**Kick-off: indoor mobile robot chassis**

A group of public universities and hospitals is tendering for a mobile robot chassis: a wheeled base on which their own teams build delivery and service robots. Plan on 200 a year.

It carries 100 kg, centred on its deck, at 0.6 m/s. It must climb 12-degree ramps with that load, stop on them and hold there without power. It must cross 10 mm door sills. Floors are indoor and dry, with friction down to 0.6. Ground clearance is at least 30 mm.

Corridors and lifts limit it to 720 mm long, 520 mm wide and 300 mm to the deck's top. It must turn on the spot in a 1.1 m aisle. Two people lift it, so 60 kg is the limit.

It runs from 24 V for five hours at an average of 96 W. The docks are already installed: two level spring strips at the middle of the robot's rear, 69 and 87 mm above the floor, charging at 5 A.

The users' structures bolt down with four M6 screws on a 300 mm square, centred on the deck, and draw up to 3 A at 24 V. The deck leaves us closed and wipeable; users drill it where they need to.

A bought single-plane laser scanner must see at least 200 degrees forward, no higher than 150 mm above the floor. People must see the robot's status from all round and hear its messages. There is an emergency stop to ISO 13850, and a connection for a second one on the user's structure.

The tender asks that users can change a wheel or the battery with hand tools.

We have our own machining, welding, sheet-metal and assembly shops, and regular suppliers of castings, forgings, mouldings, extrusions, rubber, gears, springs, formed plastics, coatings and circuit boards.

## Design

**150 kg on a 12-degree ramp**

I allow 50 kg for the chassis, so 150 kg rolls: 1,471 N. The ramp takes 1,471 x 0.208 = 306 N and rolling about 22 N, near 330 N together. At friction 0.6 the driven tyres must carry 330 / 0.6 = 550 N between them.

**Letting the payload press the tyres**

Two drive wheels that run opposite ways, with swivel casters, turn the robot on the spot. The question is what presses the tyres down.

Sprung drive wheels between rigid casters get only their springs' force, whatever the payload. Those springs would need 550 N, but the empty robot weighs 490 N and would stand up off its casters. At the 60 kg limit the casters would barely touch. Rigid wheels lose too: a front caster that starts up a ramp lifts the tyre behind it.

So each drive wheel shares a rocker arm with a front caster. The pivot lies 50 mm ahead of the axle and 87 mm behind the trailing caster's contact. A central load puts 252/387 = 65% of the weight on the pivots, and 87/137 of that on the tyres. A light tension spring, 30 N at 72 mm above the pivot, adds 16 N a side for the empty robot. Each loaded tyre gets about 320 N, or 640 N together.

The arm swings 11.6 degrees each way between rubber buffers; a 12-degree ramp's foot or crest takes 10.4. The front casters have 63 mm wheels and stand 80 mm high. At full swing their 6 mm steel tongues stay about 2.5 mm under the scanner slot's floor.

**A low pivot, and its price in reverse**

The pivot is 52 mm above the floor. Climbing forward, 330 N of thrust at that height moves 330 x 52/137 = 125 N onto the tyres. That is about what the slope takes off them with the whole mass centred near 290 mm up.

At a 10 mm sill the 100 mm rear casters need 384 N of push. Forward, thrust adds to the tyres' load and grip suffices. In reverse the casters swing round, carry more and need about 450 N, while 640 x 0.6 gives at most 384 N. That misses the brief. Rear wheels big enough to cure it could not swivel between battery and rear wall, so I ask the buyer: may loaded robots take sills forward only?

Both arms turn in graphite-bronze bushes on one 20 mm square C45 bar, which keeps the wheels parallel.

**Getting the motor over the floor plate**

A 57 mm motor in line with the axle would clear the floor plate by 75 - 28.5 - 42 = 4.5 mm, and the wheel travels 10 mm. A spur pair of 19 and 37 teeth, module 1.5, lifts the motor 42 mm. With a bought 20:1 planetary reducer the ratio is 38.9.

- Speed: 3,000 / 38.9 = 77 rpm, or 0.6 m/s on 150 mm tyres.
- Rated torque: 0.286 x 38.9 x 0.8 = 8.9 N m a wheel; peak 17.8 N m.
- The loaded ramp needs 328/2 x 0.075 = 12.3 N m, about 7 A. The driver gives 6 A continuously and 15 A at peak, so this is for a short time only.
- The reducer sees 17.8 x 19/37 = 9.1 N m at peak, against its rated 15.

The gears are case-hardened 16MnCr5 and run in grease in a pocket of the arm. The pocket's cover reaches into the dished wheel and holds two 6202 bearings. The tyre's middle is only 3.5 mm outside the outer bearing's middle, so the bearings carry its load, and the reducer's shaft only the gears'.

**A slot in the nose that carries nothing**

The scanner looks out at 130 mm through a 28 mm slot round the nose. The slot cuts the shell for 180 mm back along each side, so a deck carried by the shell would hang over that gap. Instead a 6 mm aluminium load plate stands on six posts, and none of the payload rests on the shell. The plate has the four M6 threads, and the deck lies flat on it.

The floor plate is 5 mm steel. The rear casters sit under a 4 mm steel bracket sized for sills: I estimate 1.5 kN from one struck at full speed, and about 207 MPa at the bracket's feet. Mild steel yields at 235, which is a thin margin, and a bracket that gives way drops a loaded corner. So the bracket is S355MC, at 355 / 207 = 1.7. The blow is only an estimate and must be tested.

**Stopping, charging and moving cables**

The gearing can be driven backwards, so each motor has a spring-applied brake: 0.4 x 38.9 = 15.6 N m at the wheel, against 306/2 x 0.075 = 11.5. The stop button and the second button's socket lie in series. They feed the motor relay, both drivers' enable inputs and both brakes, so a welded relay alone cannot keep the robot moving. Diodes keep the rear contacts dead off the dock.

The motors rock, so their cables run in a free loop to a clamp on the electronics tray. No cable crosses the scan.

Motors, reducers, brakes, encoders, bearings, casters, scanner, battery, drivers, converters and computer are bought.

**What 200 a year asks of the shapes**

This volume suits laser-cut, bent and milled pieces with few tools. The shell is one 1.5 mm steel strip, rolled and welded where the slot leaves least to weld. Arms and gear covers are milled 6061. The deck is vacuum formed from 5 mm ABS sheet, with 1.5 degrees of draft, a rounded top edge and 1.2 mm of play over the band to absorb the welded shell's scatter. The band is routed acrylic with oversize screw holes, since it grows with heat. Only the deck and the tyre, which is cured on its hub, need forming tools.

**Putting it together, and getting in again**

Cross bar, buffers, posts and rear casters go on the floor plate first. Each drive is built on the bench, slides onto its journal from the side and then takes its wheel. Guards, scanner, battery and tray follow, then shell, band, load plate and deck.

With deck and load plate off, fuses and plugs lie open, and four screws free the tray over the battery. For a wheel, the shell and one guard come off too, then one end screw. It is all hand-tool work, but long.

**Against the brief**

- 100 kg payload: to be tested, first at the rear caster bracket.
- 0.6 m/s: met at the motor's rated speed.
- 12-degree climb, loaded: grip and peak torque suffice with the mass centred near 290 mm up; continuous climbing ends at about 8 degrees. How long motors and drivers stand 7 A isn't shown: their heating must be worked out for the longest ramp. With the load 100 mm aft of centre it needs friction 0.7, so on a 0.6 floor users must keep it nearer the middle.
- Holding without power: met, 15.6 against 11.5 N m, and at worst friction 0.54 of the 0.6.
- Stopping on a ramp: not shown. Backing down at friction 0.6, the tyres grip with about 337 N against the slope's 306, and the brakes' 2 x 15.6 / 0.075 = 416 N can make them slide. A ramp speed and gentler braking have to be worked out.
- 10 mm sills: forward to be tested, as the drive wheels need friction 0.58 of the 0.6. Missed in reverse with full load at 0.6.
- Clearance: met, 37 mm under the body on a flat floor.
- Size: met, 642.5 x 460 x 269 mm with the stop button, which leaves 77 mm behind it for the rear edge.
- Aisle: met, a 913 mm circle. If the rear edge takes the length to 720 mm, its corners come 490 mm behind the axle and the circle grows to 2 x √(490² + 230²) = 1,083 mm.
- Mass: met, about 23 kg of plates, posts and skin, 14 of drives and casters and 10 of battery and electronics: 47 kg against 60.
- Five hours: 480 Wh / 96 W = 5.0 h from a new pack, with no reserve. Ageing takes it below five, so a larger pack must be found room for before release.
- Dock: contacts at 69 and 87 mm, wired for 5 A. Whether the installed strips reach them past the rear edge must still be checked at a dock.
- Closed deck: met.
- Users' bolts: the four M6 threads are there, but the ABS clamped over them creeps. Each bolt needs a metal sleeve through the deck, not yet in the model.
- 3 A outlet: fitted, but its 3 A fuse may blow under a steady 3 A. It must become 5 A, and F4, which carries 6.1 A, 10 A, with switch and leads to suit.
- Scanner: met, about 230 degrees at 130 mm. It is the only outward sensor.
- People behind the robot: missed. Nothing looks aft, yet the robot backs into its docks: it needs a pressure-sensitive edge across the rear, in the stop chain, and a reversing speed at which it stops within the edge's give. The edge must clear the dock and adds length.
- Status light and sound: a lit band all round and a loudspeaker; to be tested.
- Emergency stop: button and second socket fitted; conformity to be tested.
- Wheel and battery by hand tools: met.
- 200 a year: suited by process; not costed.

**Still open**

Not yet in the model below:

- Rear edge: no release without it. Its give, the reversing speed and its place round the dock's strips have to be worked out together.
- Sills in reverse: no release before the buyer answers, as a no means a new rear end.
- From the list above: a larger battery pack, motor heating and braking on ramps, sleeves for the users' bolts, and the outlet's fuses, switch and leads.

design.py (build123d, millimetres) builds the pieces and their assembly, and ends with product, the parts list, where each made piece names the folder of its shop programs. Its other words: bodies: what moves as one, the first standing still; joins: how the copies of a body hold; joints: a tree, each at 0 in the pose drawn; stops: copies that meet at the end of a range; couples: gears, screws, belts and cables; rolls: how it runs on the floor; springs: their two ends; cables: drawn only; order: each copy with the way it comes from, and how far; show: about six seconds of the product at work; along: threaded on before the wire is fixed; carries: the load of its use; yearly: how many are made in a year; spec: the ratings, loads, sizes and flows of such a product; drives: what moves each axis; tools: tool points with their payload. Part 1 of 3:

FILE: design.py
"""Differential-drive indoor robot chassis: 100 kg payload, two sprung 150 mm wheels, four casters, a lidar in the nose.

Each wheel shares a rocker arm with a front caster, so that the payload presses the tyres down and they follow a ramp's foot and crest.
x runs aft, -y is the robot's left, z = 0 is the floor.
"""

import math

from build123d import *


# ---------------------------------------------------------------- body
LENGTH, WIDTH, BODY_H, CLEARANCE = 630, 460, 232, 37
NOSE, REAR, SIDE = -LENGTH / 2, LENGTH / 2, WIDTH / 2
BOW_R, BOW_ANGLE, CORNER_R = 1400, 8.5, 14
DECK_H, DECK_EDGE_R, DECK_DRAFT = 28, 6, 1.5
DECK_T, DECK_GAP = 4.3, 1.2  # a 5 sheet as formed, and its play over the band, which takes up the welded shell's scatter
BAND_H, BAND_W = 15, 24
BAND_CORNER = 25  # inside, as the LED strip bends to R20 at the least
DECK_Z = CLEARANCE + BODY_H
BAND_Z = DECK_Z - DECK_H - BAND_H
SLOT_Z, SLOT_H, SLOT_END, SLOT_PLATE_END = 116, 28, -135, -193
SLOT_R = 2  # against cracks at the slot's ends
GRILLE_X, GRILLE_Z, GRILLE_PITCH, GRILLE_RINGS, GRILLE_HOLE = 237, 158, 5, 5, 2
SCREW_Y = SIDE - CORNER_R
DECK_SCREWS = [(x, side * SCREW_Y) for x in (-284, 16, REAR - CORNER_R) for side in (-1, 1)]
BAND_SCREWS = DECK_SCREWS + [(x, side * y) for x, y in ((-294, 140), (-128, SCREW_Y), (208, SCREW_Y)) for side in (-1, 1)]
SHEET, BEND_R = 1.5, 1.5  # shell and all light brackets
SEAM_X, SEAM_GAP, WELD_GAP = -160, 0.2, 0.1
EDGE_BREAK, THREAD_SINK = 0.2, 0.3  # on the cut edges of shell and base plate, where a hand lifts the robot, and at the threads underneath
RIM_T, RIM_W = 4, 28
TAB_W, TAB_L, TAB_T, TAB_HOLE = 18, 24, 5, 15
TAB_Y = SIDE - SHEET - WELD_GAP
TAB_XS = (-202, 90, 292)
BAND_HOLE = 5.5  # the acrylic has room to grow with heat
LED_H, LED_T, LED_FEED_X = 10, 2, -5
LED_Z = BAND_Z + (BAND_H - LED_H) / 2

# ---------------------------------------------------------------- frame
BASE_T, BASE_INSET = 5, 2.5
BASE_TOP = CLEARANCE + BASE_T
LOAD_T, LOAD_INSET, PAYLOAD_PITCH, HARNESS_X = 6, 8, 300, 242
LOAD_Z = DECK_Z - DECK_T - LOAD_T
POST, POST_H = 20, LOAD_Z - BASE_TOP
FRONT_POST, MID_POST = (-176, 110), (65, 185)
POSTS = [(x, side * y) for x, y in (FRONT_POST, MID_POST) for side in (-1, 1)]
TRAY_POSTS = [(x, side * y) for x, y in ((-160, 78), (128, 162)) for side in (-1, 1)]
POST_HOLES_Z, POST_THREAD = (124, 190), 18
CLEAR = {3: 3.4, 4: 4.5, 5: 5.5, 6: 6.6}  # ISO 273 medium
PITCH = {3: 0.5, 4: 0.7, 5: 0.8, 6: 1}
CLINCH = {3: (4.2, 6.3, 1.5), 4: (5.4, 7.9, 2), 6: (8.7, 11, 4)}  # shank, body, height

# ---------------------------------------------------------------- drive
# A drive's pieces are drawn about the wheel's axis: y is up, z is the distance out from the robot's middle plane.
AXLE_X, WHEEL_D = -85, 150
AXLE_Z = WHEEL_D / 2
TYRE_OUT, TYRE_W, TYRE_CHAMFER = 212, 40, 2
LUGS, GROOVE_W, GROOVE_DEPTH, RIB_W = 22, 9, 7, 4
TYRE_IN = TYRE_OUT - TYRE_W
MODULE, GEAR_TEETH, PINION_TEETH, PRESSURE_ANGLE, BACKLASH = 1.5, 37, 19, 20, 0.08
MOTOR_UP = MODULE * (GEAR_TEETH + PINION_TEETH) / 2
REDUCER_RATIO = 20
ARM_L, ARM_IN, ARM_T, ARM_WALL = 50, 139, 24, 8
ARM_OUT, ARM_MID, POCKET_Z = ARM_IN + ARM_T, ARM_IN + ARM_T / 2, ARM_IN + ARM_WALL
CASE_W, CASE_H, CASE_UP, CASE_R = 76, 116, 20, 22
GEAR_POCKET_D, PINION_POCKET_D, WAIST_R = 61, 57, 6
RECESS_D, RECESS_DEPTH = 26, 4.5  # room for the axle's head and the pinion's washer
COVER_SCREWS = [(sx * 26, CASE_UP + sy * 46) for sx in (-1, 1) for sy in (-1, 1)]
COVER_THREAD = 12
DOWELS, DOWEL_D, DOWEL_L, DOWEL_DEPTH = [(-31, 24), (31, 24)], 4, 12, 7
BEARING = (15, 35, 11)  # 6202-2RS C3, whose lips shut the gear case toward the wheel
SPACER_L, SPACER_D, SPACER_BORE = 5, 20, 15.25
GEAR_Z, GEAR_W, GEAR_BORE = POCKET_Z + 1, 14, 16
PINION_Z, PINION_W, PINION_BORE = POCKET_Z + 0.5, 15, 12
BEARING_ZS = [GEAR_Z + GEAR_W + SPACER_L + k * (BEARING[2] + SPACER_L) for k in (0, 1)]
LIP_Z = BEARING_ZS[1] + BEARING[2]
COVER_T, HOUSING_D, LIP_T, LIP_BORE = 7, 46, 2, 30
RING_GROOVE_D, RING_GROOVE_W, RING_T = 37, 1.6, 1.5  # DIN 472, 35 x 1.5
HUB_Z, HUB_L, HUB_BOSS_D, RIM_D, DISH_D = LIP_Z + SPACER_L, 20, 34, 106, 94
HUB_HOLES, HUB_HOLE_D, HUB_HOLE_R = 6, 20, 32
AXLE_HEAD_D, AXLE_HEAD_T, END_THREAD = 22, 3, 16
AXLE_END = HUB_Z + HUB_L - 0.5
KEY_L, HUB_KEY_L, KEY_DEPTH = 12, 16, {4: (2.5, 1.8), 5: (3, 2.3)}  # DIN 6885 A: lengths, and depth in shaft and hub
AXLE_KEYS = [(GEAR_Z + GEAR_W / 2, GEAR_BORE, KEY_L), (HUB_Z + HUB_L / 2, BEARING[0], HUB_KEY_L)]  # middle, seat diameter, length
WASHER_D, WASHER_T = 22, 4
REDUCER_D, REDUCER_L, REDUCER_PILOT, REDUCER_PCD, REDUCER_SHAFT_HOLE, PILOT_DEPTH = 52, 52, 32, 40, 18, 3.5
REDUCER_SCREWS = [(REDUCER_PCD / 2 * math.cos(math.radians(a)), REDUCER_PCD / 2 * math.sin(math.radians(a))) for a in range(45, 360, 90)]
MOTOR_SQUARE, MOTOR_L, MOTOR_PILOT, MOTOR_PITCH, ADAPTER_T = 57, 60, 38.1, 47.14, 6  # NEMA 23
MOTOR_Z = ARM_IN - REDUCER_L
MOTOR_LEADS, GLAND_L = (38, 50), 6  # Hall sensors and phases
BRAKE_D, BRAKE_L, BRAKE_DISC_D, ENCODER_L, ENCODER_PITCH = 54, 14, 36, 10, 46  # the encoder is as wide as the brake
BRAKE_Z = MOTOR_Z - MOTOR_L
ENCODER_Z = BRAKE_Z - BRAKE_L
MOTOR_CABLES = {"encoder": (ENCODER_Z - ENCODER_L / 2, 4), "brake": (BRAKE_Z - BRAKE_L / 2, 3), "hall": (MOTOR_LEADS[0], 4), "phases": (MOTOR_LEADS[1], 6)}  # y, diameter
CLAMP, CLAMP_X, CLAMP_PITCH, CLAMP_PINCH, LOOP_X = (12, 130, 11), -127, 59, 0.4, -166

# ---------------------------------------------------------------- casters
FRONT_CASTER = {"x": -242, "y": ARM_MID, "wheel": 63, "width": 20, "height": 80, "trail": 20, "plate": 50, "pitch": 38, "screw": 5, "race": 36, "opening": 112}
REAR_CASTER = {"x": 224, "y": 139, "wheel": 100, "width": 25, "height": 122, "trail": 28, "plate": 60, "pitch": 46, "screw": 6, "race": 44, "opening": 162}
CASTERS = [(kind, kind["x"], side * kind["y"]) for kind in (FRONT_CASTER, REAR_CASTER) for side in (-1, 1)]
CASTER_PLATE_T = 3
TONGUE_T, TONGUE_END, TONGUE_END_W, TONGUE_SCREWS, TONGUE_THREAD = 6, -148, 26, (-186, -158), 12
BRACKET_T, BRACKET_L, BRACKET_SPAN, BRACKET_FLANGE = 4, 394, 82, 18
BRACKET_LEG, BRACKET_FOOT, BRACKET_HOLES = 124, 29, (120, 96)
BRACKET_CORNER = 25  # between leg and flange, where a caster's blow at a sill turns into the leg
BRACKET_WASHER = (10, 5.3, 1)  # ISO 7089 M5, on which the screws end flush with the base plate's underside
BRACKET_H, BRACKET_TOP = REAR_CASTER["height"] - BASE_TOP, REAR_CASTER["height"] + BRACKET_T
REAR_POSTS, SHORT_POST_H = [(REAR_CASTER["x"], side * MID_POST[1]) for side in (-1, 1)], LOAD_Z - BRACKET_TOP

# ---------------------------------------------------------------- suspension
CROSS_BAR, CROSS_SCREW_YS = 20, (-120, -40, 40, 120)
PIVOT_X, PIVOT_Z = AXLE_X - ARM_L, BASE_TOP + CROSS_BAR / 2  # low, so that thrust and braking shift little load between tyre and caster
PIVOT_UP = PIVOT_Z - AXLE_Z
PIN_D, BUSH_D, BUSH_L, BUSH_FLANGE_D, BUSH_FLANGE_T, END_PLAY = 16, 20, 10, 24, 1.5, 0.2
JOURNAL_D, JOURNAL_LEAD, JOURNAL_IN, JOURNAL_OUT = PIN_D - 0.03, 0.8, ARM_IN - BUSH_FLANGE_T - END_PLAY / 2, ARM_OUT + BUSH_FLANGE_T + END_PLAY / 2
SWING = 11.6  # degrees each way: 10 at the wheel, 22 at the caster; the foot or crest of a 12 degree ramp takes 10.4
BUFFER_D, BUFFER_H, BUFFER_STUD, BUFFER_XS = 15, 8, 4, (-174, -27)
# The undersides of the arm's nose and tail, from the axle: each meets the far edge of its buffer at full swing.
NOSE_LOW, TAIL_LOW = (round(PIVOT_UP + (abs(x - PIVOT_X) + BUFFER_D / 2) * math.sin(math.radians(SWING)) + (BASE_TOP + BUFFER_H - PIVOT_Z) * math.cos(math.radians(SWING)), 1) for x in BUFFER_XS)
NOSE_END, NOSE_TOP, NOSE_KNEE, NOSE_HEEL = -111, FRONT_CASTER["height"] - AXLE_Z, -78, -58
TAIL_END, TAIL_TOP, ARM_FILLET = 74, 57, 8
SPRING_D, SPRING_WIRE, SPRING_COILS, SPRING_FREE = 10, 1.2, 32, 58
SPRING_Z, SPRING_Y = POST_HOLES_Z[0], (ARM_OUT + MID_POST[1] - POST / 2) / 2
ANCHOR, ANCHOR_NECK, ANCHOR_STUD = (66, SPRING_Z - AXLE_Z), 4, 8  # its place on the arm, from the axle
SPRING_X = AXLE_X + ANCHOR[0] - (ANCHOR_NECK + SPRING_WIRE) / 2
SPRING_FITTED = MID_POST[0] + (ANCHOR_NECK + SPRING_WIRE) / 2 - SPRING_X
GUARD_R, GUARD_UP, GUARD_W, GUARD_FOOT, GUARD_Y, GUARD_HOLES = 84, 42, 42, 21, 197, (194, 26)
CHEEK_UP = 24  # the lower edge of the guard's cheek, above the middle of its arch
DRIVE_OPENING = [(-71, 134), (43, 134), (43, 167), (81, 167), (81, WIDTH), (-81, WIDTH), (-81, 167), (-71, 167)]  # from the axle; open to the side, for a change of wheel

# ---------------------------------------------------------------- lidar
LIDAR_X, LIDAR_HEAD_D, LIDAR_HOLE_D = -267, 66, 70
LIDAR_Z, LIDAR_BASE_D, LIDAR_BASE_H, LIDAR_HEAD_H, LIDAR_PITCH = 94, 76, 18, 30, 40
STAND_W, STAND_SPAN, STAND_FOOT, STAND_HOLES = 64, 72, 22, (48, 98)
BAFFLE_X, BAFFLE_Z, BAFFLE_W, BAFFLE_H = FRONT_POST[0] - POST / 2 - SHEET, 108, 244, 94

# ---------------------------------------------------------------- battery and electronics
BATTERY, BATTERY_X = (160, 220, 100), 55
PAD, PAD_T, PAD_SQUEEZED = (100, 160), 6, 4
HOOD_W, HOOD_PLAY, HOOD_FOOT, HOOD_LIP, HOOD_LIP_W, HOOD_HOLES = 140, 1, 22, 24, 210, (110, 248)
HOOD_H = BATTERY[2] + 2 * PAD_SQUEEZED
DRIVER, DRIVER_AT, DRIVER_HOLES, PLUG_H = (100, 56, 30), (-62, 95), (110, 36), 8
DRIVER_PLUGS = {"phases": -38, "hall": -19, "can": 0, "enable": 19, "supply": 38}
TRAY_Z, TRAY_T = BASE_TOP + SHORT_POST_H, 3
TRAY_TOP = TRAY_Z + TRAY_T
TRAY_EDGE = [(-136, 62), (-172, 62), (-172, 94), (-150, 94), (-150, 128), (20, 128), (20, 172), (212, 172)]  # its right half; the motors' cables rise in the notch
COMPUTER, COMPUTER_AT, COMPUTER_HOLES, PORT_Z = (120, 94, 36), (135, 108), (132, 82), 20
COMPUTER_PORTS = {"audio": (-1, -30), "serial": (-1, -10), "lidar": (-1, 10), "supply": (-1, 30), "antenna": (1, -20), "network": (1, 10)}
CONVERTER, CONVERTER_HOLES = (58, 40, 24), 52
CONVERTER_5_AT, CONVERTER_12_AT = (60, -110), (170, -110)
STANDOFF_H, BOARD_T, BOARD_HOLE, BOARD_MARGIN, BOARD_CORNER = 8, 1.6, 3.2, 6, 3
BOARD_Z = TRAY_Z + STANDOFF_H
POWER_BOARD, POWER_AT, MAIN_FUSE_AT, FUSE_PEG = (100, 120), (160, 0), (20, 8), 2.4
CONTROL_BOARD, CONTROL_AT = (80, 100), (15, 0)
SOCKET = {"XT60": (15.6, 8.2, 26), "XT30": (10.2, 5.2, 16), "VH2": (7.9, 8.5, 17), "XH2": (7.4, 5.8, 10), "XH3": (9.9, 5.8, 10), "XH4": (12.4, 5.8, 10), "XH6": (17.4, 5.8, 10)}  # socket and plug as one
SOCKET_PINS = {"XT60": (2, 7.2, 4.5), "XT30": (2, 5, 1.8), "VH2": (2, 3.96, 1.7), **{f"XH{n}": (n, 2.5, 1) for n in (2, 3, 4, 6)}}  # count, pitch, hole
POWER_SOCKETS = {  # kind, x, y, turn
    "battery": ("XT60", 38, 0, 90), "left driver": ("XT30", -6, -47, 0), "right driver": ("XT30", 12, -47, 0), "dock": ("XT30", 36, 40, 90),
    "switch": ("VH2", 38, 22, 90), "12 V converter": ("VH2", 22, 52, 0), "5 V converter": ("VH2", -30, -47, 0),
    "stop button": ("XH2", 38, -40, 90), "stop socket": ("XH2", 38, -24, 90), "link": ("XH6", -42, 0, 90), "payload": ("VH2", -26, 52, 0),
    "left enable": ("XH2", -42, -18, 90), "right enable": ("XH2", -42, 18, 90), "left brake": ("XH2", -42, -32, 90), "right brake": ("XH2", -42, 32, 90)}
CONTROL_SOCKETS = {
    "supply": ("XH2", 5, -42, 0), "light": ("XH2", -20, -42, 0), "left CAN": ("XH3", 32, -28, 90), "right CAN": ("XH3", 32, 28, 90),
    "left encoder": ("XH4", -32, -22, 90), "right encoder": ("XH4", -32, 22, 90), "serial": ("XH3", 2, 42, 0), "link": ("XH6", 32, 0, 90),
    "audio": ("XH2", -23, 42, 0), "speaker": ("XH2", -11, 42, 0)}
SPEAKER, SPEAKER_T, SPEAKER_DEPTH, SPEAKER_PITCH = 66, 3, 24, 53
SPEAKER_RING_T, SPEAKER_BORE = 4, 55

# ---------------------------------------------------------------- rear
WALL_X = REAR - SHEET
PANEL_Z, PANEL_W, PANEL_H, PANEL_DEPTH, PANEL_LIP, PANEL_HOLES = 163, 200, 56, 12, 24, (160, 86)
PANEL_X = WALL_X - PANEL_DEPTH
PANEL_PARTS = {"stop button": (-64, 22, 40), "stop socket": (-18, 12, 20), "antenna": (38, 12, 14), "network": (70, 20, 28)}  # y, thread, length
BUTTON_H = 26  # the whole mushroom stands outside the shell, its crown by 12.5 (ISO 13850)
SWITCH_Y, SWITCH_HOLE = 12, (19.2, 12.9)
DOCK_Z, BLOCK, BLOCK_PAD, BLOCK_SCREW_PITCH = 78, (116, 48, 12), (84, 36), 100
CONTACT, CONTACT_SUNK, CONTACT_PITCH, CONTACT_STUD_PITCH = (72, 10, 3), 2, 18, 48
STUD_L, NUT_H, LUG_T, LUG_L = 25, 2.4, 0.8, 15
BLOCK_R, PAD_R, CONTACT_BED = 4, 6, (CONTACT[0] + 0.4, CONTACT[1] + 0.4)


def grid(centre, pitch):
    """The four corners of a hole pattern."""
    return [(centre[0] + sx * pitch[0] / 2, centre[1] + sy * pitch[1] / 2) for sx in (-1, 1) for sy in (-1, 1)]


def board_holes(size, centre=(0, 0)):
    return grid(centre, (size[0] - 2 * BOARD_MARGIN, size[1] - 2 * BOARD_MARGIN))


SIDES = (-1, 1)  # left, right
BUFFER_PLACES = [(x, side * ARM_MID) for side in SIDES for x in BUFFER_XS]
CROSS_SCREWS = [(PIVOT_X, y) for y in CROSS_SCREW_YS]
TAB_SCREWS = [(x, side * (TAB_Y - TAB_HOLE)) for side in SIDES for x in TAB_XS]
BRACKET_SCREWS = grid((REAR_CASTER["x"], 0), BRACKET_HOLES)
FRONT_CASTER_SCREWS, REAR_CASTER_SCREWS = ([p for side in SIDES for p in grid((c["x"], side * c["y"]), (c["pitch"], c["pitch"]))] for c in (FRONT_CASTER, REAR_CASTER))
GUARD_SCREWS = [p for side in SIDES for p in grid((AXLE_X, side * GUARD_Y), GUARD_HOLES)]
STAND_SCREWS = grid((LIDAR_X, 0), STAND_HOLES)
HOOD_SCREWS = grid((BATTERY_X, 0), HOOD_HOLES)
DRIVER_SCREWS = [p for side in SIDES for p in grid((DRIVER_AT[0], side * DRIVER_AT[1]), DRIVER_HOLES)]
CLAMP_SCREWS = [(CLAMP_X, k * CLAMP_PITCH) for k in (-1, 0, 1)]
BASE_TAPPED = {4: BUFFER_PLACES + GUARD_SCREWS + STAND_SCREWS + HOOD_SCREWS, 5: BRACKET_SCREWS}
BASE_SUNK = {5: TAB_SCREWS, 6: POSTS + TRAY_POSTS + CROSS_SCREWS}
PAYLOAD_THREADS = grid((0, 0), (PAYLOAD_PITCH, PAYLOAD_PITCH))
UNIT_SCREWS = DRIVER_SCREWS + grid(COMPUTER_AT, COMPUTER_HOLES) + [(x, y + k * CONVERTER_HOLES / 2) for x, y in (CONVERTER_5_AT, CONVERTER_12_AT) for k in (-1, 1)]
TRAY_NUTS = UNIT_SCREWS + CLAMP_SCREWS
STANDOFFS = board_holes(POWER_BOARD, POWER_AT) + board_holes(CONTROL_BOARD, CONTROL_AT)
SPEAKER_SCREWS = grid((0, 0), (SPEAKER_PITCH, SPEAKER_PITCH))
CONTACT_STUDS = grid((0, 0), (CONTACT_STUD_PITCH, CONTACT_PITCH))
LUG_PLACES = CONTACT_STUDS[2:]
UP = (Align.CENTER, Align.CENTER, Align.MIN)
DOWN = (Align.CENTER, Align.CENTER, Align.MAX)


# ================================================================ shared features
def plan(inset=0.0, least_r=4):
    """The body's outline from above, moved in by inset."""
    r, corner_r = BOW_R - inset, max(CORNER_R - inset, least_r)
    a = math.radians(BOW_ANGLE) - (corner_r + inset - CORNER_R) / BOW_R
    bow_x, bow_y = NOSE + BOW_R - r * math.cos(a), r * math.sin(a)
    side, rear = SIDE - inset, REAR - inset
    corner_x = bow_x + (side - bow_y) * math.tan(a)
    with BuildSketch() as outline:
        with BuildLine():
            ThreePointArc((bow_x, bow_y), (NOSE + inset, 0), (bow_x, -bow_y))
            FilletPolyline((bow_x, -bow_y), (corner_x, -side), (rear, -side), (rear, side), (corner_x, side), (bow_x, bow_y), radius=corner_r)
        make_face()
    return outline.sketch


def folded(points, t=SHEET, r=BEND_R):
    """The section of a bent sheet: points follow one face, and the metal lies to their left."""
    p = [Vector(q) for q in points]
    ways = [(b - a).normalized() for a, b in zip(p, p[1:])]
    lefts = [Vector(-w.Y, w.X) for w in ways]
    far = [q + (m + n) * (t / (1 + m.dot(n))) for q, m, n in zip(p, lefts[:1] + lefts, lefts + lefts[-1:])]
    turns_left = [a.cross(b).Z > 0 for a, b in zip(ways, ways[1:])]
    with BuildSketch() as section:
        with BuildLine():
            FilletPolyline(*p, radius=[r + t * k for k in turns_left])
            FilletPolyline(*far, radius=[r + t * (not k) for k in turns_left])
            Line(p[0], far[0])
            Line(p[-1], far[-1])
        make_face()
    return section.sketch


def hat(span, height, foot, t=SHEET, r=BEND_R):
    """A bridge on two feet; span and height are inside sizes."""
    s = span / 2
    return folded([(-s - foot, 0), (-s, 0), (-s, height), (s, height), (s, 0), (s + foot, 0)], t, r)


def turned(*points):
    """A solid of revolution about z from (diameter, z) points."""
    with BuildPart() as part:
        with BuildSketch(Plane.XZ):
            Polygon(*[(d / 2, z) for d, z in points], align=None)
        revolve(axis=Axis.Z)
    return part.part


def blind_thread(d, depth):
    """A tapped hole from z = 0 downward, drilled three pitches deeper."""
    core, bottom = d - PITCH[d], depth + 3 * PITCH[d]
    return turned((0, 0), (d, 0), (d, -depth), (core, -depth), (core, -bottom), (0, -bottom - 0.3 * core))


def sunk_hole(d, depth):
    """A clearance hole for an ISO 10642 screw, from z = 0 downward."""
    head = 2.24 * d
    return turned((0, 0), (head, 0), (CLEAR[d], (CLEAR[d] - head) / 2), (CLEAR[d], -depth), (0, -depth))


def keyway(bore, w):
    """The DIN 6885 slot of a hub, along x."""
    with BuildSketch() as slot:
        Rectangle(bore / 2 + KEY_DEPTH[w][1], w, align=(Align.MIN, Align.CENTER))
    return slot.sketch


def key_seat(d, w, length=KEY_L):
    """The DIN 6885 slot of a shaft that lies along z, open toward +x."""
    with BuildPart() as part:
        with BuildSketch(Plane.YZ.offset(d / 2 - KEY_DEPTH[w][0])):
            SlotOverall(length, w, rotation=90)
        extrude(amount=w)
    return part.part


def teeth(count):
    """An involute spur gear's outline, with a tooth on +x."""
    pitch_r = MODULE * count / 2
    base_r, tip_r, root_r = pitch_r * math.cos(math.radians(PRESSURE_ANGLE)), pitch_r + MODULE, pitch_r - 1.25 * MODULE

    def involute(r):
        a = math.acos(min(base_r / r, 1))
        return math.tan(a) - a

    def flank(r):
        return (math.pi * MODULE / 2 - BACKLASH) / (2 * pitch_r) + involute(pitch_r) - involute(r)

    def at(r, a):
        return r * math.cos(a), r * math.sin(a)

    step, foot_r = 2 * math.pi / count, root_r + 0.3 * MODULE
    radii = [foot_r + (tip_r - foot_r) * k / 5 for k in range(6)]
    root_a = flank(foot_r) + 0.25 * MODULE / root_r
    with BuildSketch() as outline:
        with BuildLine():
            for a in (k * step for k in range(count)):
                for way in (-1, 1):
                    Spline([at(r, a + way * flank(r)) for r in radii])
                    RadiusArc(at(foot_r, a + way * flank(foot_r)), at(root_r, a + way * root_a), -way * 0.38 * MODULE)
                ThreePointArc(at(tip_r, a - flank(tip_r)), at(tip_r, a), at(tip_r, a + flank(tip_r)))
                ThreePointArc(at(root_r, a + root_a), at(root_r, a + step / 2), at(root_r, a + step - root_a))
        make_face()
    return outline.sketch


# ================================================================ skin
def make_shell(brushed=True):
    """One strip, rolled round and butt welded across the slot on the right."""
    with BuildPart() as part:  # the seam is drawn open, as it is before welding
        with BuildSketch(Plane.XY.offset(CLEARANCE)):
            add(plan())
            add(plan(SHEET), mode=Mode.SUBTRACT)
            with Locations((SEAM_X, SIDE)):
                Rectangle(SEAM_GAP, 4 * SHEET, mode=Mode.SUBTRACT)
        extrude(amount=BAND_Z - CLEARANCE)
        with BuildSketch(Plane.XZ):  # lidar slot
            with Locations((SLOT_END, SLOT_Z)):
                RectangleRounded(LENGTH, SLOT_H, SLOT_R, align=(Align.MAX, Align.MIN))
        extrude(amount=WIDTH, both=True, mode=Mode.SUBTRACT)
        with BuildSketch(Plane.XZ.offset(SIDE)):  # loudspeaker grille
            with Locations((GRILLE_X, GRILLE_Z)):
                Circle(GRILLE_HOLE / 2)
                for ring in range(1, GRILLE_RINGS + 1):
                    with PolarLocations(ring * GRILLE_PITCH, 6 * ring):
                        Circle(GRILLE_HOLE / 2)
        extrude(amount=-SHEET, mode=Mode.SUBTRACT)
        with BuildSketch(Plane.YZ.offset(REAR)):  # windows for the rear panel and the charging contacts
            with Locations((0, PANEL_Z)):
                RectangleRounded(PANEL_W - 8, PANEL_H - 4, 5)
            with Locations((0, DOCK_Z)):
                RectangleRounded(BLOCK_PAD[0] + 1, BLOCK_PAD[1] + 1, PAD_R + 0.5)
            with Locations(*grid((0, PANEL_Z), PANEL_HOLES), *[(k * BLOCK_SCREW_PITCH / 2, DOCK_Z) for k in (-1, 1)]):
                Circle(CLEAR[4] / 2)
        extrude(amount=-SHEET, mode=Mode.SUBTRACT)
        if brushed:  # all cut edges of the strip, on both faces; the weld fills those at its ends
            along = part.edges().filter_by(lambda e: e.length > 2 * SHEET)
            ends = along.filter_by(Axis.Z).filter_by_position(Axis.X, SEAM_X - SEAM_GAP, SEAM_X + SEAM_GAP)
            chamfer(along.filter_by(Axis.Z, reverse=True) + ends, EDGE_BREAK)
    return part.part


def make_slot_plate():
    """Floor and ceiling of the lidar slot."""
    with BuildPart() as part:
        with BuildSketch():
            add(plan(SHEET + WELD_GAP))
            with Locations((SLOT_PLATE_END, 0)):
                Rectangle(LENGTH, WIDTH, align=(Align.MIN, Align.CENTER), mode=Mode.SUBTRACT)
            with Locations((LIDAR_X, 0)):
                Circle(LIDAR_HOLE_D / 2, mode=Mode.SUBTRACT)
        extrude(amount=SHEET)
    return part.part


def make_rim():
    with BuildPart() as part:
        with BuildSketch():
            add(plan(SHEET + WELD_GAP))
            add(plan(RIM_W), mode=Mode.SUBTRACT)
            with Locations(*BAND_SCREWS):
                Circle(4 / 2, mode=Mode.SUBTRACT)
        extrude(amount=RIM_T)
    return part.part


def make_shell_tab():
    with BuildPart() as part:
        with BuildSketch() as outline:
            Rectangle(TAB_W, TAB_L, align=(Align.CENTER, Align.MIN))
            fillet(outline.vertices().group_by(Axis.Y)[-1], 4)
            with Locations((0, TAB_HOLE)):
                Circle(5 / 2, mode=Mode.SUBTRACT)
        extrude(amount=TAB_T)
    return part.part


def make_speaker_ring():
    """Welded behind the grille, so that no screw shows outside."""
    with BuildPart() as part:
        with BuildSketch():
            RectangleRounded(SPEAKER, SPEAKER, 6)
            Circle(SPEAKER_BORE / 2, mode=Mode.SUBTRACT)
            with Locations(*SPEAKER_SCREWS):
                Circle(3 / 2, mode=Mode.SUBTRACT)
        extrude(amount=SPEAKER_RING_T)
    return part.part


def make_light_band():
    with BuildPart() as part:
        with BuildSketch():
            add(plan())
            add(plan(BAND_W, BAND_CORNER), mode=Mode.SUBTRACT)
            with Locations(*BAND_SCREWS):
                Circle(BAND_HOLE / 2, mode=Mode.SUBTRACT)
        extrude(amount=BAND_H)
    return part.part


def deck_form(wall=0.0):
    """The deck's outer shape, or with wall the room under it."""
    height = DECK_H - wall
    with BuildPart() as part:
        with BuildSketch():
            add(plan(wall))
        with BuildSketch(Plane.XY.offset(height)):
            add(plan(wall + height * math.tan(math.radians(DECK_DRAFT))))
        loft(ruled=True)
        fillet(part.edges().group_by(Axis.Z)[-1], max(DECK_EDGE_R - wall, 2.5))
    return part.part


def make_deck():
    with BuildPart() as part:
        add(deck_form())
        add(deck_form(DECK_T), mode=Mode.SUBTRACT)
        split(bisect_by=Plane.XY.offset(DECK_GAP))
        with Locations(*[(x, y, DECK_H) for x, y in DECK_SCREWS]):
            add(sunk_hole(4, DECK_T), mode=Mode.SUBTRACT)
    return part.part


# ================================================================ frame
def make_base_plate(brushed=True):
    with BuildPart() as part:
        with BuildSketch():
            add(plan(BASE_INSET))
            for kind, x, y in CASTERS:
                with Locations((x, y)):
                    Circle(kind["opening"] / 2, mode=Mode.SUBTRACT)
        extrude(amount=BASE_T)
        for side in SIDES:
            with BuildSketch() as opening:
                Polygon(*[(AXLE_X + x, side * y) for x, y in DRIVE_OPENING[::side]], align=None)
                fillet(opening.vertices(), 4)
            extrude(amount=BASE_T, mode=Mode.SUBTRACT)
        if brushed:  # outline and openings, on both faces
            chamfer(part.edges().filter_by(Plane.XY), EDGE_BREAK)
        for d, places in BASE_TAPPED.items():  # their mouths lie open underneath
            with Locations(*at(places, 0, FLIP)):
                CounterSinkHole(d / 2, d / 2 + THREAD_SINK, counter_sink_angle=90)
        for d, places in BASE_SUNK.items():
            with Locations(*[Location((x, y, 0), (180, 0, 0)) for x, y in places]):
                add(sunk_hole(d, BASE_T), mode=Mode.SUBTRACT)
    return part.part


def pillar(height):
    with BuildPart() as part:
        Box(POST, POST, height, align=UP)
        with Locations(Location((0, 0, height)), Location((0, 0, 0), (180, 0, 0))):
            add(blind_thread(6, POST_THREAD), mode=Mode.SUBTRACT)
    return part.part


def make_post():
    """Its cross holes take the baffle or a spring anchor."""
    with BuildPart() as part:
        add(pillar(POST_H))
        with Locations(*[Location((0, 0, z - BASE_TOP), (90, 0, 0)) for z in POST_HOLES_Z]):
            Cylinder(5 / 2, POST, mode=Mode.SUBTRACT)
    return part.part


def make_short_post():
    """Two carry the load plate on the caster bracket, four the tray on the base plate."""
    return pillar(SHORT_POST_H)


def make_load_plate():
    """Rests on the posts alone and carries the deck; the buyer drills the deck over its threads and its slot."""
    with BuildPart() as part:
        with BuildSketch():
            add(plan(LOAD_INSET))
            with Locations((HARNESS_X, 0)):  # way for the payload's harness
                SlotOverall(70, 30, rotation=90, mode=Mode.SUBTRACT)
            with Locations(*PAYLOAD_THREADS):
                Circle(6 / 2, mode=Mode.SUBTRACT)
            with Locations(*DECK_SCREWS):
                Circle(4 / 2, mode=Mode.SUBTRACT)
        extrude(amount=LOAD_T)
        with Locations(*[(x, y, LOAD_T) for x, y in POSTS + REAR_POSTS]):
            add(sunk_hole(6, LOAD_T), mode=Mode.SUBTRACT)
    return part.part


def make_caster_bracket():
    """A channel across both rear casters, on two legs between them."""
    with BuildPart() as part:
        extrude(Plane.XZ * hat(BRACKET_SPAN, BRACKET_H, BRACKET_FOOT, BRACKET_T, BRACKET_T), BRACKET_L / 2, both=True)
        with BuildSketch(Plane.YZ):
            with Locations(*[(side * (BRACKET_LEG + BRACKET_L) / 2, BRACKET_H - BRACKET_FLANGE) for side in SIDES]):
                RectangleRounded(BRACKET_L, 2 * BRACKET_H, BRACKET_CORNER, align=(Align.CENTER, Align.MAX))
        extrude(amount=BRACKET_SPAN, both=True, mode=Mode.SUBTRACT)
        with GridLocations(*BRACKET_HOLES, 2, 2):
            Hole(CLEAR[5] / 2)
        with Locations(*[(x - REAR_CASTER["x"], y) for x, y in REAR_CASTER_SCREWS]):
            Hole(CLINCH[6][0] / 2)
        with Locations(*[(0, y) for _, y in REAR_POSTS]):
            Hole(CLEAR[6] / 2)
    return part.part


def make_caster_tongue():
    """Lies on an arm's nose and carries a front caster, about whose swivel it is drawn; it is thin, to pass under the lidar slot."""
    half, waist, end = FRONT_CASTER["plate"] / 2, TONGUE_SCREWS[0] - FRONT_CASTER["x"], TONGUE_END - FRONT_CASTER["x"]
    with BuildPart() as part:
        with BuildSketch() as outline:
            Polygon((-half, -half), (waist, -half), (end, -TONGUE_END_W / 2), (end, TONGUE_END_W / 2), (waist, half), (-half, half), align=None)
            fillet(outline.vertices(), 5)
            with GridLocations(FRONT_CASTER["pitch"], FRONT_CASTER["pitch"], 2, 2):
                Circle(FRONT_CASTER["screw"] / 2, mode=Mode.SUBTRACT)
        extrude(amount=TONGUE_T)
        with Locations(*[(x - FRONT_CASTER["x"], 0, TONGUE_T) for x in TONGUE_SCREWS]):
            add(sunk_hole(6, TONGUE_T), mode=Mode.SUBTRACT)
    return part.part


def make_lidar_stand():
    with BuildPart() as part:
        extrude(Plane.YZ * hat(STAND_SPAN, LIDAR_Z - BASE_TOP - SHEET, STAND_FOOT), STAND_W / 2, both=True)
        with GridLocations(*STAND_HOLES, 2, 2):
            Hole(CLEAR[4] / 2)
        with GridLocations(LIDAR_PITCH, LIDAR_PITCH, 2, 2):
            Hole(CLEAR[3] / 2)
    return part.part


def make_baffle():
    """Closes the back of the slot in the lidar's blind sector, and squares the front posts: x across the robot, y up."""
    with BuildPart() as part:
        with BuildSketch():
            RectangleRounded(BAFFLE_W, BAFFLE_H, 3, align=(Align.CENTER, Align.MIN))
            with Locations(*[(side * FRONT_POST[1], z - BAFFLE_Z) for side in SIDES for z in POST_HOLES_Z]):
                Circle(CLEAR[5] / 2, mode=Mode.SUBTRACT)
        extrude(amount=SHEET)
    return part.part


def make_wheel_guard():
    with BuildPart() as part:
        with BuildSketch(Plane.XZ) as section:
            Rectangle(2 * (GUARD_R + GUARD_FOOT), SHEET, align=(Align.CENTER, Align.MIN))
            for r, mode in ((GUARD_R + SHEET, Mode.ADD), (GUARD_R, Mode.SUBTRACT)):
                with BuildLine():
                    Polyline((-r, GUARD_UP), (-r, 0), (r, 0), (r, GUARD_UP))
                    ThreePointArc((r, GUARD_UP), (0, GUARD_UP + r), (-r, GUARD_UP))
                make_face(mode=mode)
            for x, y, r in ((GUARD_R, 0, BEND_R + SHEET), (GUARD_R + SHEET, SHEET, BEND_R)):
                fillet([v for v in section.vertices() if math.dist((abs(v.X), v.Y), (x, y)) < 0.01], r)
        extrude(amount=GUARD_W / 2, both=True)
        with GridLocations(*GUARD_HOLES, 2, 2):
            Hole(CLEAR[4] / 2)
    return part.part


def make_guard_cheek():
    """Shuts the guard's outer side, where the lidar slot would let a finger at the tyre."""
    with BuildPart() as part:
        with BuildSketch() as outline:
            Circle(GUARD_R - WELD_GAP)
            with Locations((0, CHEEK_UP)):
                Rectangle(2 * GUARD_R, GUARD_R, align=(Align.CENTER, Align.MIN), mode=Mode.INTERSECT)
            fillet(outline.vertices().group_by(Axis.Y)[0], 2)
        extrude(amount=SHEET)
    return part.part


def make_cable_clamp():
    """Grips both motors' cables behind their free loops."""
    with BuildPart() as part:
        Box(*CLAMP, align=UP)
        for y, d in MOTOR_CABLES.values():
            with GridLocations(0, 2 * y, 1, 2):
                Box(CLAMP[0], d, d - CLAMP_PINCH, align=UP, mode=Mode.SUBTRACT)
        with Locations(*[(0, y) for _, y in CLAMP_SCREWS]):
            Hole(CLEAR[4] / 2)
    return part.part


def make_battery_cover():
    """Grips the pack between two foam pads; two lips hold it fore and aft, and stiffen the top."""
    end = BATTERY[0] / 2 + HOOD_PLAY
    with BuildPart() as part:
        extrude(Plane.YZ * hat(BATTERY[1] + 2 * HOOD_PLAY, HOOD_H, HOOD_FOOT), HOOD_W / 2, both=True)
        extrude(Plane.XZ * folded([(-end, HOOD_H - HOOD_LIP), (-end, HOOD_H), (end, HOOD_H), (end, HOOD_H - HOOD_LIP)]), HOOD_LIP_W / 2, both=True)
        with GridLocations(*HOOD_HOLES, 2, 2):
            Hole(CLEAR[4] / 2)
    return part.part


def make_battery_pad():
    with BuildPart() as part:
        with BuildSketch():
            RectangleRounded(*PAD, 8)
        extrude(amount=PAD_T)
    return part.part


def make_tray():
    """Lies flat on four short posts, and cools the drivers."""
    with BuildPart() as part:
        with BuildSketch() as outline:
            Polygon(*[(x, -y) for x, y in TRAY_EDGE], *TRAY_EDGE[::-1], align=None)
            fillet(outline.vertices(), 6)
            for d, places in ((CLINCH[4][0], TRAY_NUTS), (CLINCH[3][0], STANDOFFS), (CLEAR[6], TRAY_POSTS)):
                with Locations(*places):
                    Circle(d / 2, mode=Mode.SUBTRACT)
        extrude(amount=TRAY_T)
    return part.part


def make_rear_panel():
    """A recessed pan: x across the robot, y up, z aft from its floor."""
    w, h = PANEL_W / 2, PANEL_H / 2
    with BuildPart() as part:
        extrude(Plane.YZ * folded([(h + PANEL_LIP, PANEL_DEPTH), (h, PANEL_DEPTH), (h, 0), (-h, 0), (-h, PANEL_DEPTH), (-h - PANEL_LIP, PANEL_DEPTH)]), w - 2 * SHEET, both=True)
        extrude(Plane.XZ * folded([(w, PANEL_DEPTH - 0.5), (w, 0), (-w, 0), (-w, PANEL_DEPTH - 0.5)]), h - 2 * SHEET, both=True)
        with GridLocations(*PANEL_HOLES, 2, 2):
            Hole(CLINCH[4][0] / 2)
        for y, thread, _ in PANEL_PARTS.values():
            with Locations((y, 0)):
                Hole((thread + 0.5) / 2)
        with Locations((SWITCH_Y, 0)):
            Box(*SWITCH_HOLE, 4 * SHEET, rotation=(0, 0, 90), mode=Mode.SUBTRACT)
    return part.part


def make_contact_block():
    """Insulates the charging contacts; z = 0 lies against the inside of the shell."""
    with BuildPart() as part:
        with BuildSketch():
            RectangleRounded(*BLOCK[:2], BLOCK_R)
        extrude(amount=-BLOCK[2])
        with BuildSketch():
            RectangleRounded(*BLOCK_PAD, PAD_R)
        extrude(amount=SHEET)
        with BuildSketch(Plane.XY.offset(SHEET)):
            with GridLocations(0, CONTACT_PITCH, 1, 2):
                SlotOverall(*CONTACT_BED)
        extrude(amount=-CONTACT_SUNK, mode=Mode.SUBTRACT)
        with Locations(*CONTACT_STUDS):
            Hole(CLEAR[3] / 2)
        with GridLocations(BLOCK_SCREW_PITCH, 0, 2, 1):
            Hole(4 / 2)
    return part.part


def make_contact():
    """Two studs are clinched flush into it, so that no plastic lies in a joint that carries current."""
    with BuildPart() as part:
        with BuildSketch():
            SlotOverall(*CONTACT[:2])
        extrude(amount=CONTACT[2])
        with GridLocations(CONTACT_STUD_PITCH, 0, 2, 1):
            Hole(3 / 2)
    return part.part


def make_board(size, sockets):
    with BuildPart() as part:
        with BuildSketch():
            RectangleRounded(*size, BOARD_CORNER)
            with Locations(*board_holes(size)):
                Circle(BOARD_HOLE / 2, mode=Mode.SUBTRACT)
            for kind, x, y, turn in sockets.values():
                count, pitch, hole = SOCKET_PINS[kind]
                with Locations(Location((x, y), turn)), GridLocations(pitch, 0, count, 1):
                    Circle(hole / 2, mode=Mode.SUBTRACT)
        extrude(amount=BOARD_T)
    return part.part


def make_power_board():
    with BuildPart() as part:
        add(make_board(POWER_BOARD, POWER_SOCKETS))
        with Locations(MAIN_FUSE_AT):
            Hole(FUSE_PEG / 2)
    return part.part


def make_controller_board():
    return make_board(CONTROL_BOARD, CONTROL_SOCKETS)


# ================================================================ drive and suspension
def case_outline():
    with BuildSketch() as outline:
        with Locations((0, CASE_UP)):
            RectangleRounded(CASE_W, CASE_H, CASE_R)
    return outline.sketch


def arm_outline():
    """Nose for the caster's tongue, pivot, gear case, and tail for the spring."""
    side, top, bottom = CASE_W / 2, CASE_UP + CASE_H / 2, CASE_UP - CASE_H / 2
    corners = [(NOSE_END, NOSE_TOP, 2), (NOSE_END, NOSE_LOW, 2), (NOSE_KNEE, NOSE_LOW, ARM_FILLET), (NOSE_HEEL, bottom, ARM_FILLET), (side, bottom, CASE_R), (side, TAIL_LOW, ARM_FILLET),
               (TAIL_END, TAIL_LOW, 2), (TAIL_END, TAIL_TOP, ARM_FILLET), (side + ARM_FILLET, TAIL_TOP, ARM_FILLET), (side - ARM_FILLET, top, ARM_FILLET), (-side, top, CASE_R), (-side, NOSE_TOP, ARM_FILLET)]
    with BuildSketch() as outline:
        with BuildLine():
            FilletPolyline(*[(x, y) for x, y, _ in corners], radius=[r for _, _, r in corners], close=True)
        make_face()
    return outline.sketch


def gear_pocket():
    """A circle round each gear, joined by a rounded waist."""
    low, high = GEAR_POCKET_D / 2, PINION_POCKET_D / 2
    y = ((low + WAIST_R) ** 2 - (high + WAIST_R) ** 2 + MOTOR_UP ** 2) / (2 * MOTOR_UP)
    waist, motor = Vector(math.sqrt((low + WAIST_R) ** 2 - y * y), y), Vector(0, MOTOR_UP)
    a, b = waist.normalized() * low, motor + (waist - motor).normalized() * high
    with BuildSketch() as outline:
        with BuildLine():
            ThreePointArc((-a.X, a.Y), (0, -low), a)
            RadiusArc(a, b, WAIST_R)
            ThreePointArc(b, (0, MOTOR_UP + high), (-b.X, b.Y))
            RadiusArc((-b.X, b.Y), (-a.X, a.Y), WAIST_R)
        make_face()
    return outline.sketch


def make_left_arm():
    with BuildPart() as part:
        extrude(Plane.XY.offset(ARM_IN) * arm_outline(), ARM_T, dir=(0, 0, 1))
        extrude(Plane.XY.offset(POCKET_Z) * gear_pocket(), ARM_T, dir=(0, 0, 1), mode=Mode.SUBTRACT)
        with Locations((0, 0, POCKET_Z)):
            Cylinder(RECESS_D / 2, RECESS_DEPTH, align=DOWN, mode=Mode.SUBTRACT)
        with Locations((0, MOTOR_UP, ARM_IN)):  # the reducer's pilot seat, H7
            add(turned((0, 0), (REDUCER_PILOT + 1, 0), (REDUCER_PILOT, 0.5), (REDUCER_PILOT, PILOT_DEPTH),
                       (REDUCER_SHAFT_HOLE, PILOT_DEPTH), (REDUCER_SHAFT_HOLE, ARM_WALL), (0, ARM_WALL)), mode=Mode.SUBTRACT)
        with Locations(*[(x, MOTOR_UP + y, POCKET_Z) for x, y in REDUCER_SCREWS]):
            add(sunk_hole(5, ARM_WALL), mode=Mode.SUBTRACT)
        with Locations((-ARM_L, PIVOT_UP, ARM_IN)):  # the bushes' seat, H7
            add(turned((0, 0), (BUSH_D + 1, 0), (BUSH_D, 0.5), (BUSH_D, ARM_T - 0.5), (BUSH_D + 1, ARM_T), (0, ARM_T)), mode=Mode.SUBTRACT)
        with Locations(*[(x, y, ARM_OUT) for x, y in (*COVER_SCREWS, ANCHOR)]):
            add(blind_thread(5, COVER_THREAD), mode=Mode.SUBTRACT)
        with Locations(*[(x, y, ARM_OUT) for x, y in DOWELS]):
            Cylinder(DOWEL_D / 2, DOWEL_DEPTH, align=DOWN, mode=Mode.SUBTRACT)
            Cylinder(DOWEL_D / 2 - 0.1, DOWEL_DEPTH + 1, align=DOWN, mode=Mode.SUBTRACT)
        with Locations(*[Location((x - AXLE_X, NOSE_TOP, ARM_MID), (-90, 0, 0)) for x in TONGUE_SCREWS]):
            add(blind_thread(6, TONGUE_THREAD), mode=Mode.SUBTRACT)
    return part.part


def make_right_arm():
    with BuildPart() as part:
        add(mirror(make_left_arm(), Plane.YZ, mode=Mode.PRIVATE))
    return part.part


def make_gear_cover():
    """Shuts the gear pocket; its boss holds both wheel bearings, whose outer rings lie free of each other between lip and retaining ring."""
    groove_z, bore = BEARING_ZS[0] - RING_GROOVE_W, BEARING[1]
    with BuildPart() as part:
        extrude(Plane.XY.offset(ARM_OUT) * case_outline(), COVER_T, dir=(0, 0, 1))
        with Locations((0, 0, ARM_OUT)):
            Cylinder(HOUSING_D / 2, LIP_Z + LIP_T - ARM_OUT, align=UP)
        add(turned((0, ARM_OUT), (bore + 1, ARM_OUT), (bore, ARM_OUT + 0.5), (bore, groove_z), (RING_GROOVE_D, groove_z), (RING_GROOVE_D, BEARING_ZS[0]), (bore, BEARING_ZS[0]),
                   (bore, LIP_Z), (LIP_BORE, LIP_Z), (LIP_BORE, LIP_Z + LIP_T), (0, LIP_Z + LIP_T)), mode=Mode.SUBTRACT)
        with Locations((0, MOTOR_UP, ARM_OUT)):
            Cylinder(RECESS_D / 2, RECESS_DEPTH, align=UP, mode=Mode.SUBTRACT)
        with Locations(*[(x, y, ARM_OUT + COVER_T) for x, y in COVER_SCREWS]):
            add(sunk_hole(5, COVER_T), mode=Mode.SUBTRACT)
        with Locations(*[(x, y, ARM_OUT) for x, y in DOWELS]):
            Cylinder((DOWEL_D + 0.03) / 2, COVER_T, align=UP, mode=Mode.SUBTRACT)
    return part.part


def axle_profile():
    """Head, gear seat f7, ground bearing seats k5, wheel seat f7."""
    head, gear, seat, wheel = GEAR_Z - AXLE_HEAD_T, GEAR_BORE - 0.02, BEARING[0] + 0.005, BEARING[0] - 0.02
    step = GEAR_Z + GEAR_W - 0.4
    return [(AXLE_HEAD_D - 1, head), (AXLE_HEAD_D, head + 0.5), (AXLE_HEAD_D, GEAR_Z), (gear, GEAR_Z), (gear, step - 0.5), (seat, step),
            (seat, LIP_Z + 1), (wheel, LIP_Z + 2), (wheel, AXLE_END - 0.8), (wheel - 1.6, AXLE_END)]


def make_axle():
    with BuildPart() as part:
        add(turned((0, GEAR_Z - AXLE_HEAD_T), *axle_profile(), (0, AXLE_END)))
        with Locations((0, 0, AXLE_END)):
            add(blind_thread(5, END_THREAD), mode=Mode.SUBTRACT)
        for z, d, length in AXLE_KEYS:
            with Locations((0, 0, z)):
                add(key_seat(d, 5, length), mode=Mode.SUBTRACT)
    return part.part


def make_spur(count, width, bore, key):
    with BuildPart() as part:
        extrude(teeth(count), width, dir=(0, 0, 1))
        add(turned((0, 0), (bore + 1, 0), (bore, 0.5), (bore, width - 0.5), (bore + 1, width), (0, width)), mode=Mode.SUBTRACT)
        extrude(keyway(bore, key), width, mode=Mode.SUBTRACT)
    return part.part


def make_axle_gear():
    return make_spur(GEAR_TEETH, GEAR_W, GEAR_BORE, 5)


def make_pinion():
    return make_spur(PINION_TEETH, PINION_W, PINION_BORE, 4)


def make_axle_spacer():
    with BuildPart() as part:
        Cylinder(SPACER_D / 2, SPACER_L, align=UP)
        Hole(SPACER_BORE / 2)
        chamfer(part.edges().filter_by(GeomType.CIRCLE).group_by(SortBy.RADIUS)[-1], 0.3)
    return part.part

def make_end_washer():
    with BuildPart() as part:
        Cylinder(WASHER_D / 2, WASHER_T, align=UP)
        with Locations((0, 0, WASHER_T)):
            add(sunk_hole(5, WASHER_T), mode=Mode.SUBTRACT)
    return part.part


def hub_blank():
    bore, end = BEARING[0], HUB_Z + HUB_L
    return turned((DISH_D, TYRE_IN), (RIM_D, TYRE_IN), (RIM_D, TYRE_OUT), (HUB_BOSS_D, TYRE_OUT), (HUB_BOSS_D, end - 1), (HUB_BOSS_D - 2, end),
                  (bore + 1, end), (bore, end - 0.5), (bore, HUB_Z + 0.5), (bore + 1, HUB_Z), (DISH_D, HUB_Z))


def make_wheel_hub():
    with BuildPart() as part:
        add(hub_blank())
        with BuildSketch(Plane.XY.offset(HUB_Z)):
            add(keyway(BEARING[0], 5))
            with PolarLocations(HUB_HOLE_R, HUB_HOLES):
                Circle(HUB_HOLE_D / 2)
        extrude(amount=HUB_L, mode=Mode.SUBTRACT)
    return part.part


def make_tyre():
    """Two staggered rows of blocks beside an unbroken middle rib."""
    c, middle = TYRE_CHAMFER, TYRE_IN + TYRE_W / 2
    with BuildPart() as part:
        add(turned((RIM_D, TYRE_IN), (WHEEL_D - 2 * c, TYRE_IN), (WHEEL_D, TYRE_IN + c), (WHEEL_D, TYRE_OUT - c), (WHEEL_D - 2 * c, TYRE_OUT), (RIM_D, TYRE_OUT)))
        for way, start in ((1, 90), (-1, 90 + 180 / LUGS)):
            with BuildSketch(Plane.XY.offset(middle + way * RIB_W / 2)):
                with PolarLocations(WHEEL_D / 2, LUGS, start):
                    RectangleRounded(2 * GROOVE_DEPTH, GROOVE_W, 1.5)
            extrude(amount=way * TYRE_W, mode=Mode.SUBTRACT)
    return part.part


def make_cross_axle():
    """Both arms rock on its journals, f7, which keep the wheels parallel; y is up."""
    with BuildPart() as part:
        Box(CROSS_BAR, CROSS_BAR, 2 * JOURNAL_IN)
        Cylinder(JOURNAL_D / 2, 2 * JOURNAL_OUT)
        chamfer(part.edges().filter_by(GeomType.CIRCLE).filter_by(lambda e: abs(e.center().Z) > ARM_MID), JOURNAL_LEAD)
        with Locations(Location((0, 0, JOURNAL_OUT)), Location((0, 0, -JOURNAL_OUT), (180, 0, 0))):
            add(blind_thread(5, END_THREAD), mode=Mode.SUBTRACT)
        with Locations(*[Location((0, 0, y), (90, 0, 0)) for y in CROSS_SCREW_YS]):
            Cylinder(6 / 2, CROSS_BAR, mode=Mode.SUBTRACT)
    return part.part


def make_spring():
    """Pulls an arm's tail aft, and so its wheel down: the grip that the empty robot needs to back over a sill."""
    r, middle = (SPRING_D - SPRING_WIRE) / 2, Plane.XY.offset(SPRING_FITTED / 2)
    with BuildPart() as part:
        with BuildSketch(middle):
            Circle(SPRING_D / 2)
            Circle(SPRING_D / 2 - SPRING_WIRE, mode=Mode.SUBTRACT)
        extrude(amount=2 * r - SPRING_WIRE - SPRING_FITTED / 2)
        with BuildSketch(Plane.XY.offset(r)):  # a hook, open toward +x
            with Locations((r, 0)):
                Circle(SPRING_WIRE / 2)
        revolve(axis=Axis((0, 0, r), (0, 1, 0)), revolution_arc=270)
        split(bisect_by=Plane.XY)  # its length counts from the middle of the hooks' wire
        mirror(about=middle)
    return part.part


# ================================================================ standard parts
def socket_screw(d, length, head, key, top):
    """head: the head's (diameter, z) points from the shank up; key: the hexagon socket."""
    with BuildPart() as part:
        add(turned((0, -length), (0.8 * d, -length), (d, 0.1 * d - length), *head, (0, top)))
        with BuildSketch(Plane.XY.offset(top)):
            RegularPolygon(key / 2, 6, major_radius=False)
        extrude(amount=-0.4 * d, mode=Mode.SUBTRACT)
    return part.part


def make_sunk_screw(d, length):  # ISO 10642
    return socket_screw(d, length, [(d, -0.62 * d), (2.24 * d, 0)], {3: 2, 4: 2.5, 5: 3, 6: 4}[d], 0)


def make_button_screw(d, length):  # ISO 7380
    head, h = {3: 5.7, 4: 7.6, 5: 9.5, 6: 10.5}[d], 0.55 * d
    return socket_screw(d, length, [(d, 0), (head, 0), (head, 0.15 * h), (0.88 * head, 0.45 * h), (0.7 * head, 0.75 * h), (0.45 * head, h)], {3: 2, 4: 2.5, 5: 3, 6: 4}[d], h)


def make_cap_screw(d, length):  # ISO 4762
    head = {3: 5.5, 4: 7}[d]
    return socket_screw(d, length, [(d, 0), (head, 0), (head, 0.9 * d), (0.9 * head, d)], {3: 2.5, 4: 3}[d], d)


def make_nut(d, flats, height):
    with BuildPart() as part:
        with BuildSketch():
            RegularPolygon(flats / 2, 6, major_radius=False)
        extrude(amount=height)
        Hole(d / 2)
    return part.part


def make_clinch_nut(d):
    shank, body, height = CLINCH[d]
    return turned((d, -0.9), (shank, -0.9), (shank, 0), (body, 0), (body, height), (d, height))


def make_ring(outside, bore, length):
    return turned((bore, 0), (outside, 0), (outside, length), (bore, length))


def make_dowel():
    return turned((0, 0), (DOWEL_D - 0.8, 0), (DOWEL_D, 0.4), (DOWEL_D, DOWEL_L - 0.4), (DOWEL_D - 0.8, DOWEL_L), (0, DOWEL_L))


def make_key(d, w, length=KEY_L):
    return key_seat(d, w, length)


def make_stud():  # self-clinching, M3
    return turned((0, 0), (3, 0), (3, STUD_L - 0.35), (2.3, STUD_L), (0, STUD_L))


def make_ring_lug():
    with BuildPart() as part:
        with BuildSketch():
            Circle(3.5)
            Rectangle(LUG_L, 4, align=(Align.MIN, Align.CENTER))
            Circle(3.2 / 2, mode=Mode.SUBTRACT)
        extrude(amount=LUG_T)
        with Locations(Location((LUG_L, 0, LUG_T / 2), (0, 90, 0))):  # crimped barrel
            Cylinder(2.2, LUG_L / 2, align=DOWN)
    return part.part


def make_spring_anchor():
    with BuildPart() as part:
        add(turned((0, -ANCHOR_STUD), (5, -ANCHOR_STUD), (5, 0), (ANCHOR_NECK, 0), (ANCHOR_NECK, 9), (6.5, 9), (6.5, 10.5), (0, 10.5)))
        with BuildSketch():
            RegularPolygon(8 / 2, 6, major_radius=False)
        extrude(amount=3)
    return part.part


def make_retaining_ring():
    with BuildPart() as part:
        with BuildSketch():
            Circle(RING_GROOVE_D / 2)
            with Locations((0.5, 0)):
                Circle(RING_GROOVE_D / 2 - 3, mode=Mode.SUBTRACT)
            Rectangle(RING_GROOVE_D, 8, align=(Align.MIN, Align.CENTER), mode=Mode.SUBTRACT)
        extrude(amount=RING_T)
    return part.part


def make_bush():
    bore = PIN_D + 0.02
    return turned((bore, BUSH_FLANGE_T - 0.5), (bore + 1, BUSH_FLANGE_T), (BUSH_FLANGE_D, BUSH_FLANGE_T), (BUSH_FLANGE_D, 0), (BUSH_D + 0.03, 0), (BUSH_D + 0.03, 0.5 - BUSH_L), (BUSH_D - 0.5, -BUSH_L), (bore, -BUSH_L))


def make_buffer():
    return turned((0, -BUFFER_STUD), (4, -BUFFER_STUD), (4, 0), (BUFFER_D, 0), (BUFFER_D, BUFFER_H), (0, BUFFER_H))


# ================================================================ bought units
def motor_face():
    with BuildSketch() as outline:
        Rectangle(MOTOR_SQUARE, MOTOR_SQUARE)
        chamfer(outline.vertices(), 3)
    return outline.sketch


def make_motor():
    """Stator and housing; its face lies at z = 0 and its leads leave along +x."""
    with BuildPart() as part:
        extrude(motor_face(), MOTOR_L, dir=(0, 0, -1))
        Cylinder(MOTOR_PILOT / 2, 1.5, align=UP)
        add(turned((0, 2), (8.1, 2), (8.1, -9.9), (29, -9.9), (29, 9.9 - MOTOR_L), (8.1, 9.9 - MOTOR_L), (8.1, -MOTOR_L), (0, -MOTOR_L)), mode=Mode.SUBTRACT)
        with GridLocations(MOTOR_PITCH, MOTOR_PITCH, 2, 2):
            Cylinder(4 / 2, 10, align=DOWN, mode=Mode.SUBTRACT)
        with Locations(*[(0, k * ENCODER_PITCH / 2, -MOTOR_L) for k in (-1, 1)]):
            Cylinder(3 / 2, 8, align=UP, mode=Mode.SUBTRACT)
        with Locations(*[Location((MOTOR_SQUARE / 2, 0, z - MOTOR_Z), (0, 90, 0)) for z in MOTOR_LEADS]):
            Cylinder(5, GLAND_L, align=UP)
    return part.part


def make_motor_rotor():
    tail = -MOTOR_L - BRAKE_L - 7
    with BuildPart() as part:
        add(turned((0, 18), (8, 18), (8, -10), (28, -10), (28, 10 - MOTOR_L), (8, 10 - MOTOR_L), (8, tail), (0, tail)))
        with Locations((3.5, 0, 3), (3.5, 0, tail)):  # flats for the reducer and the brake
            Box(2, 8, BRAKE_L + 7, align=(Align.MIN, Align.CENTER, Align.MIN), mode=Mode.SUBTRACT)
    return part.part


def shaft_section():
    with BuildSketch() as section:
        Circle(8 / 2)
        with Locations((3.5, 0)):
            Rectangle(2, 8, align=(Align.MIN, Align.CENTER), mode=Mode.SUBTRACT)
    return section.sketch
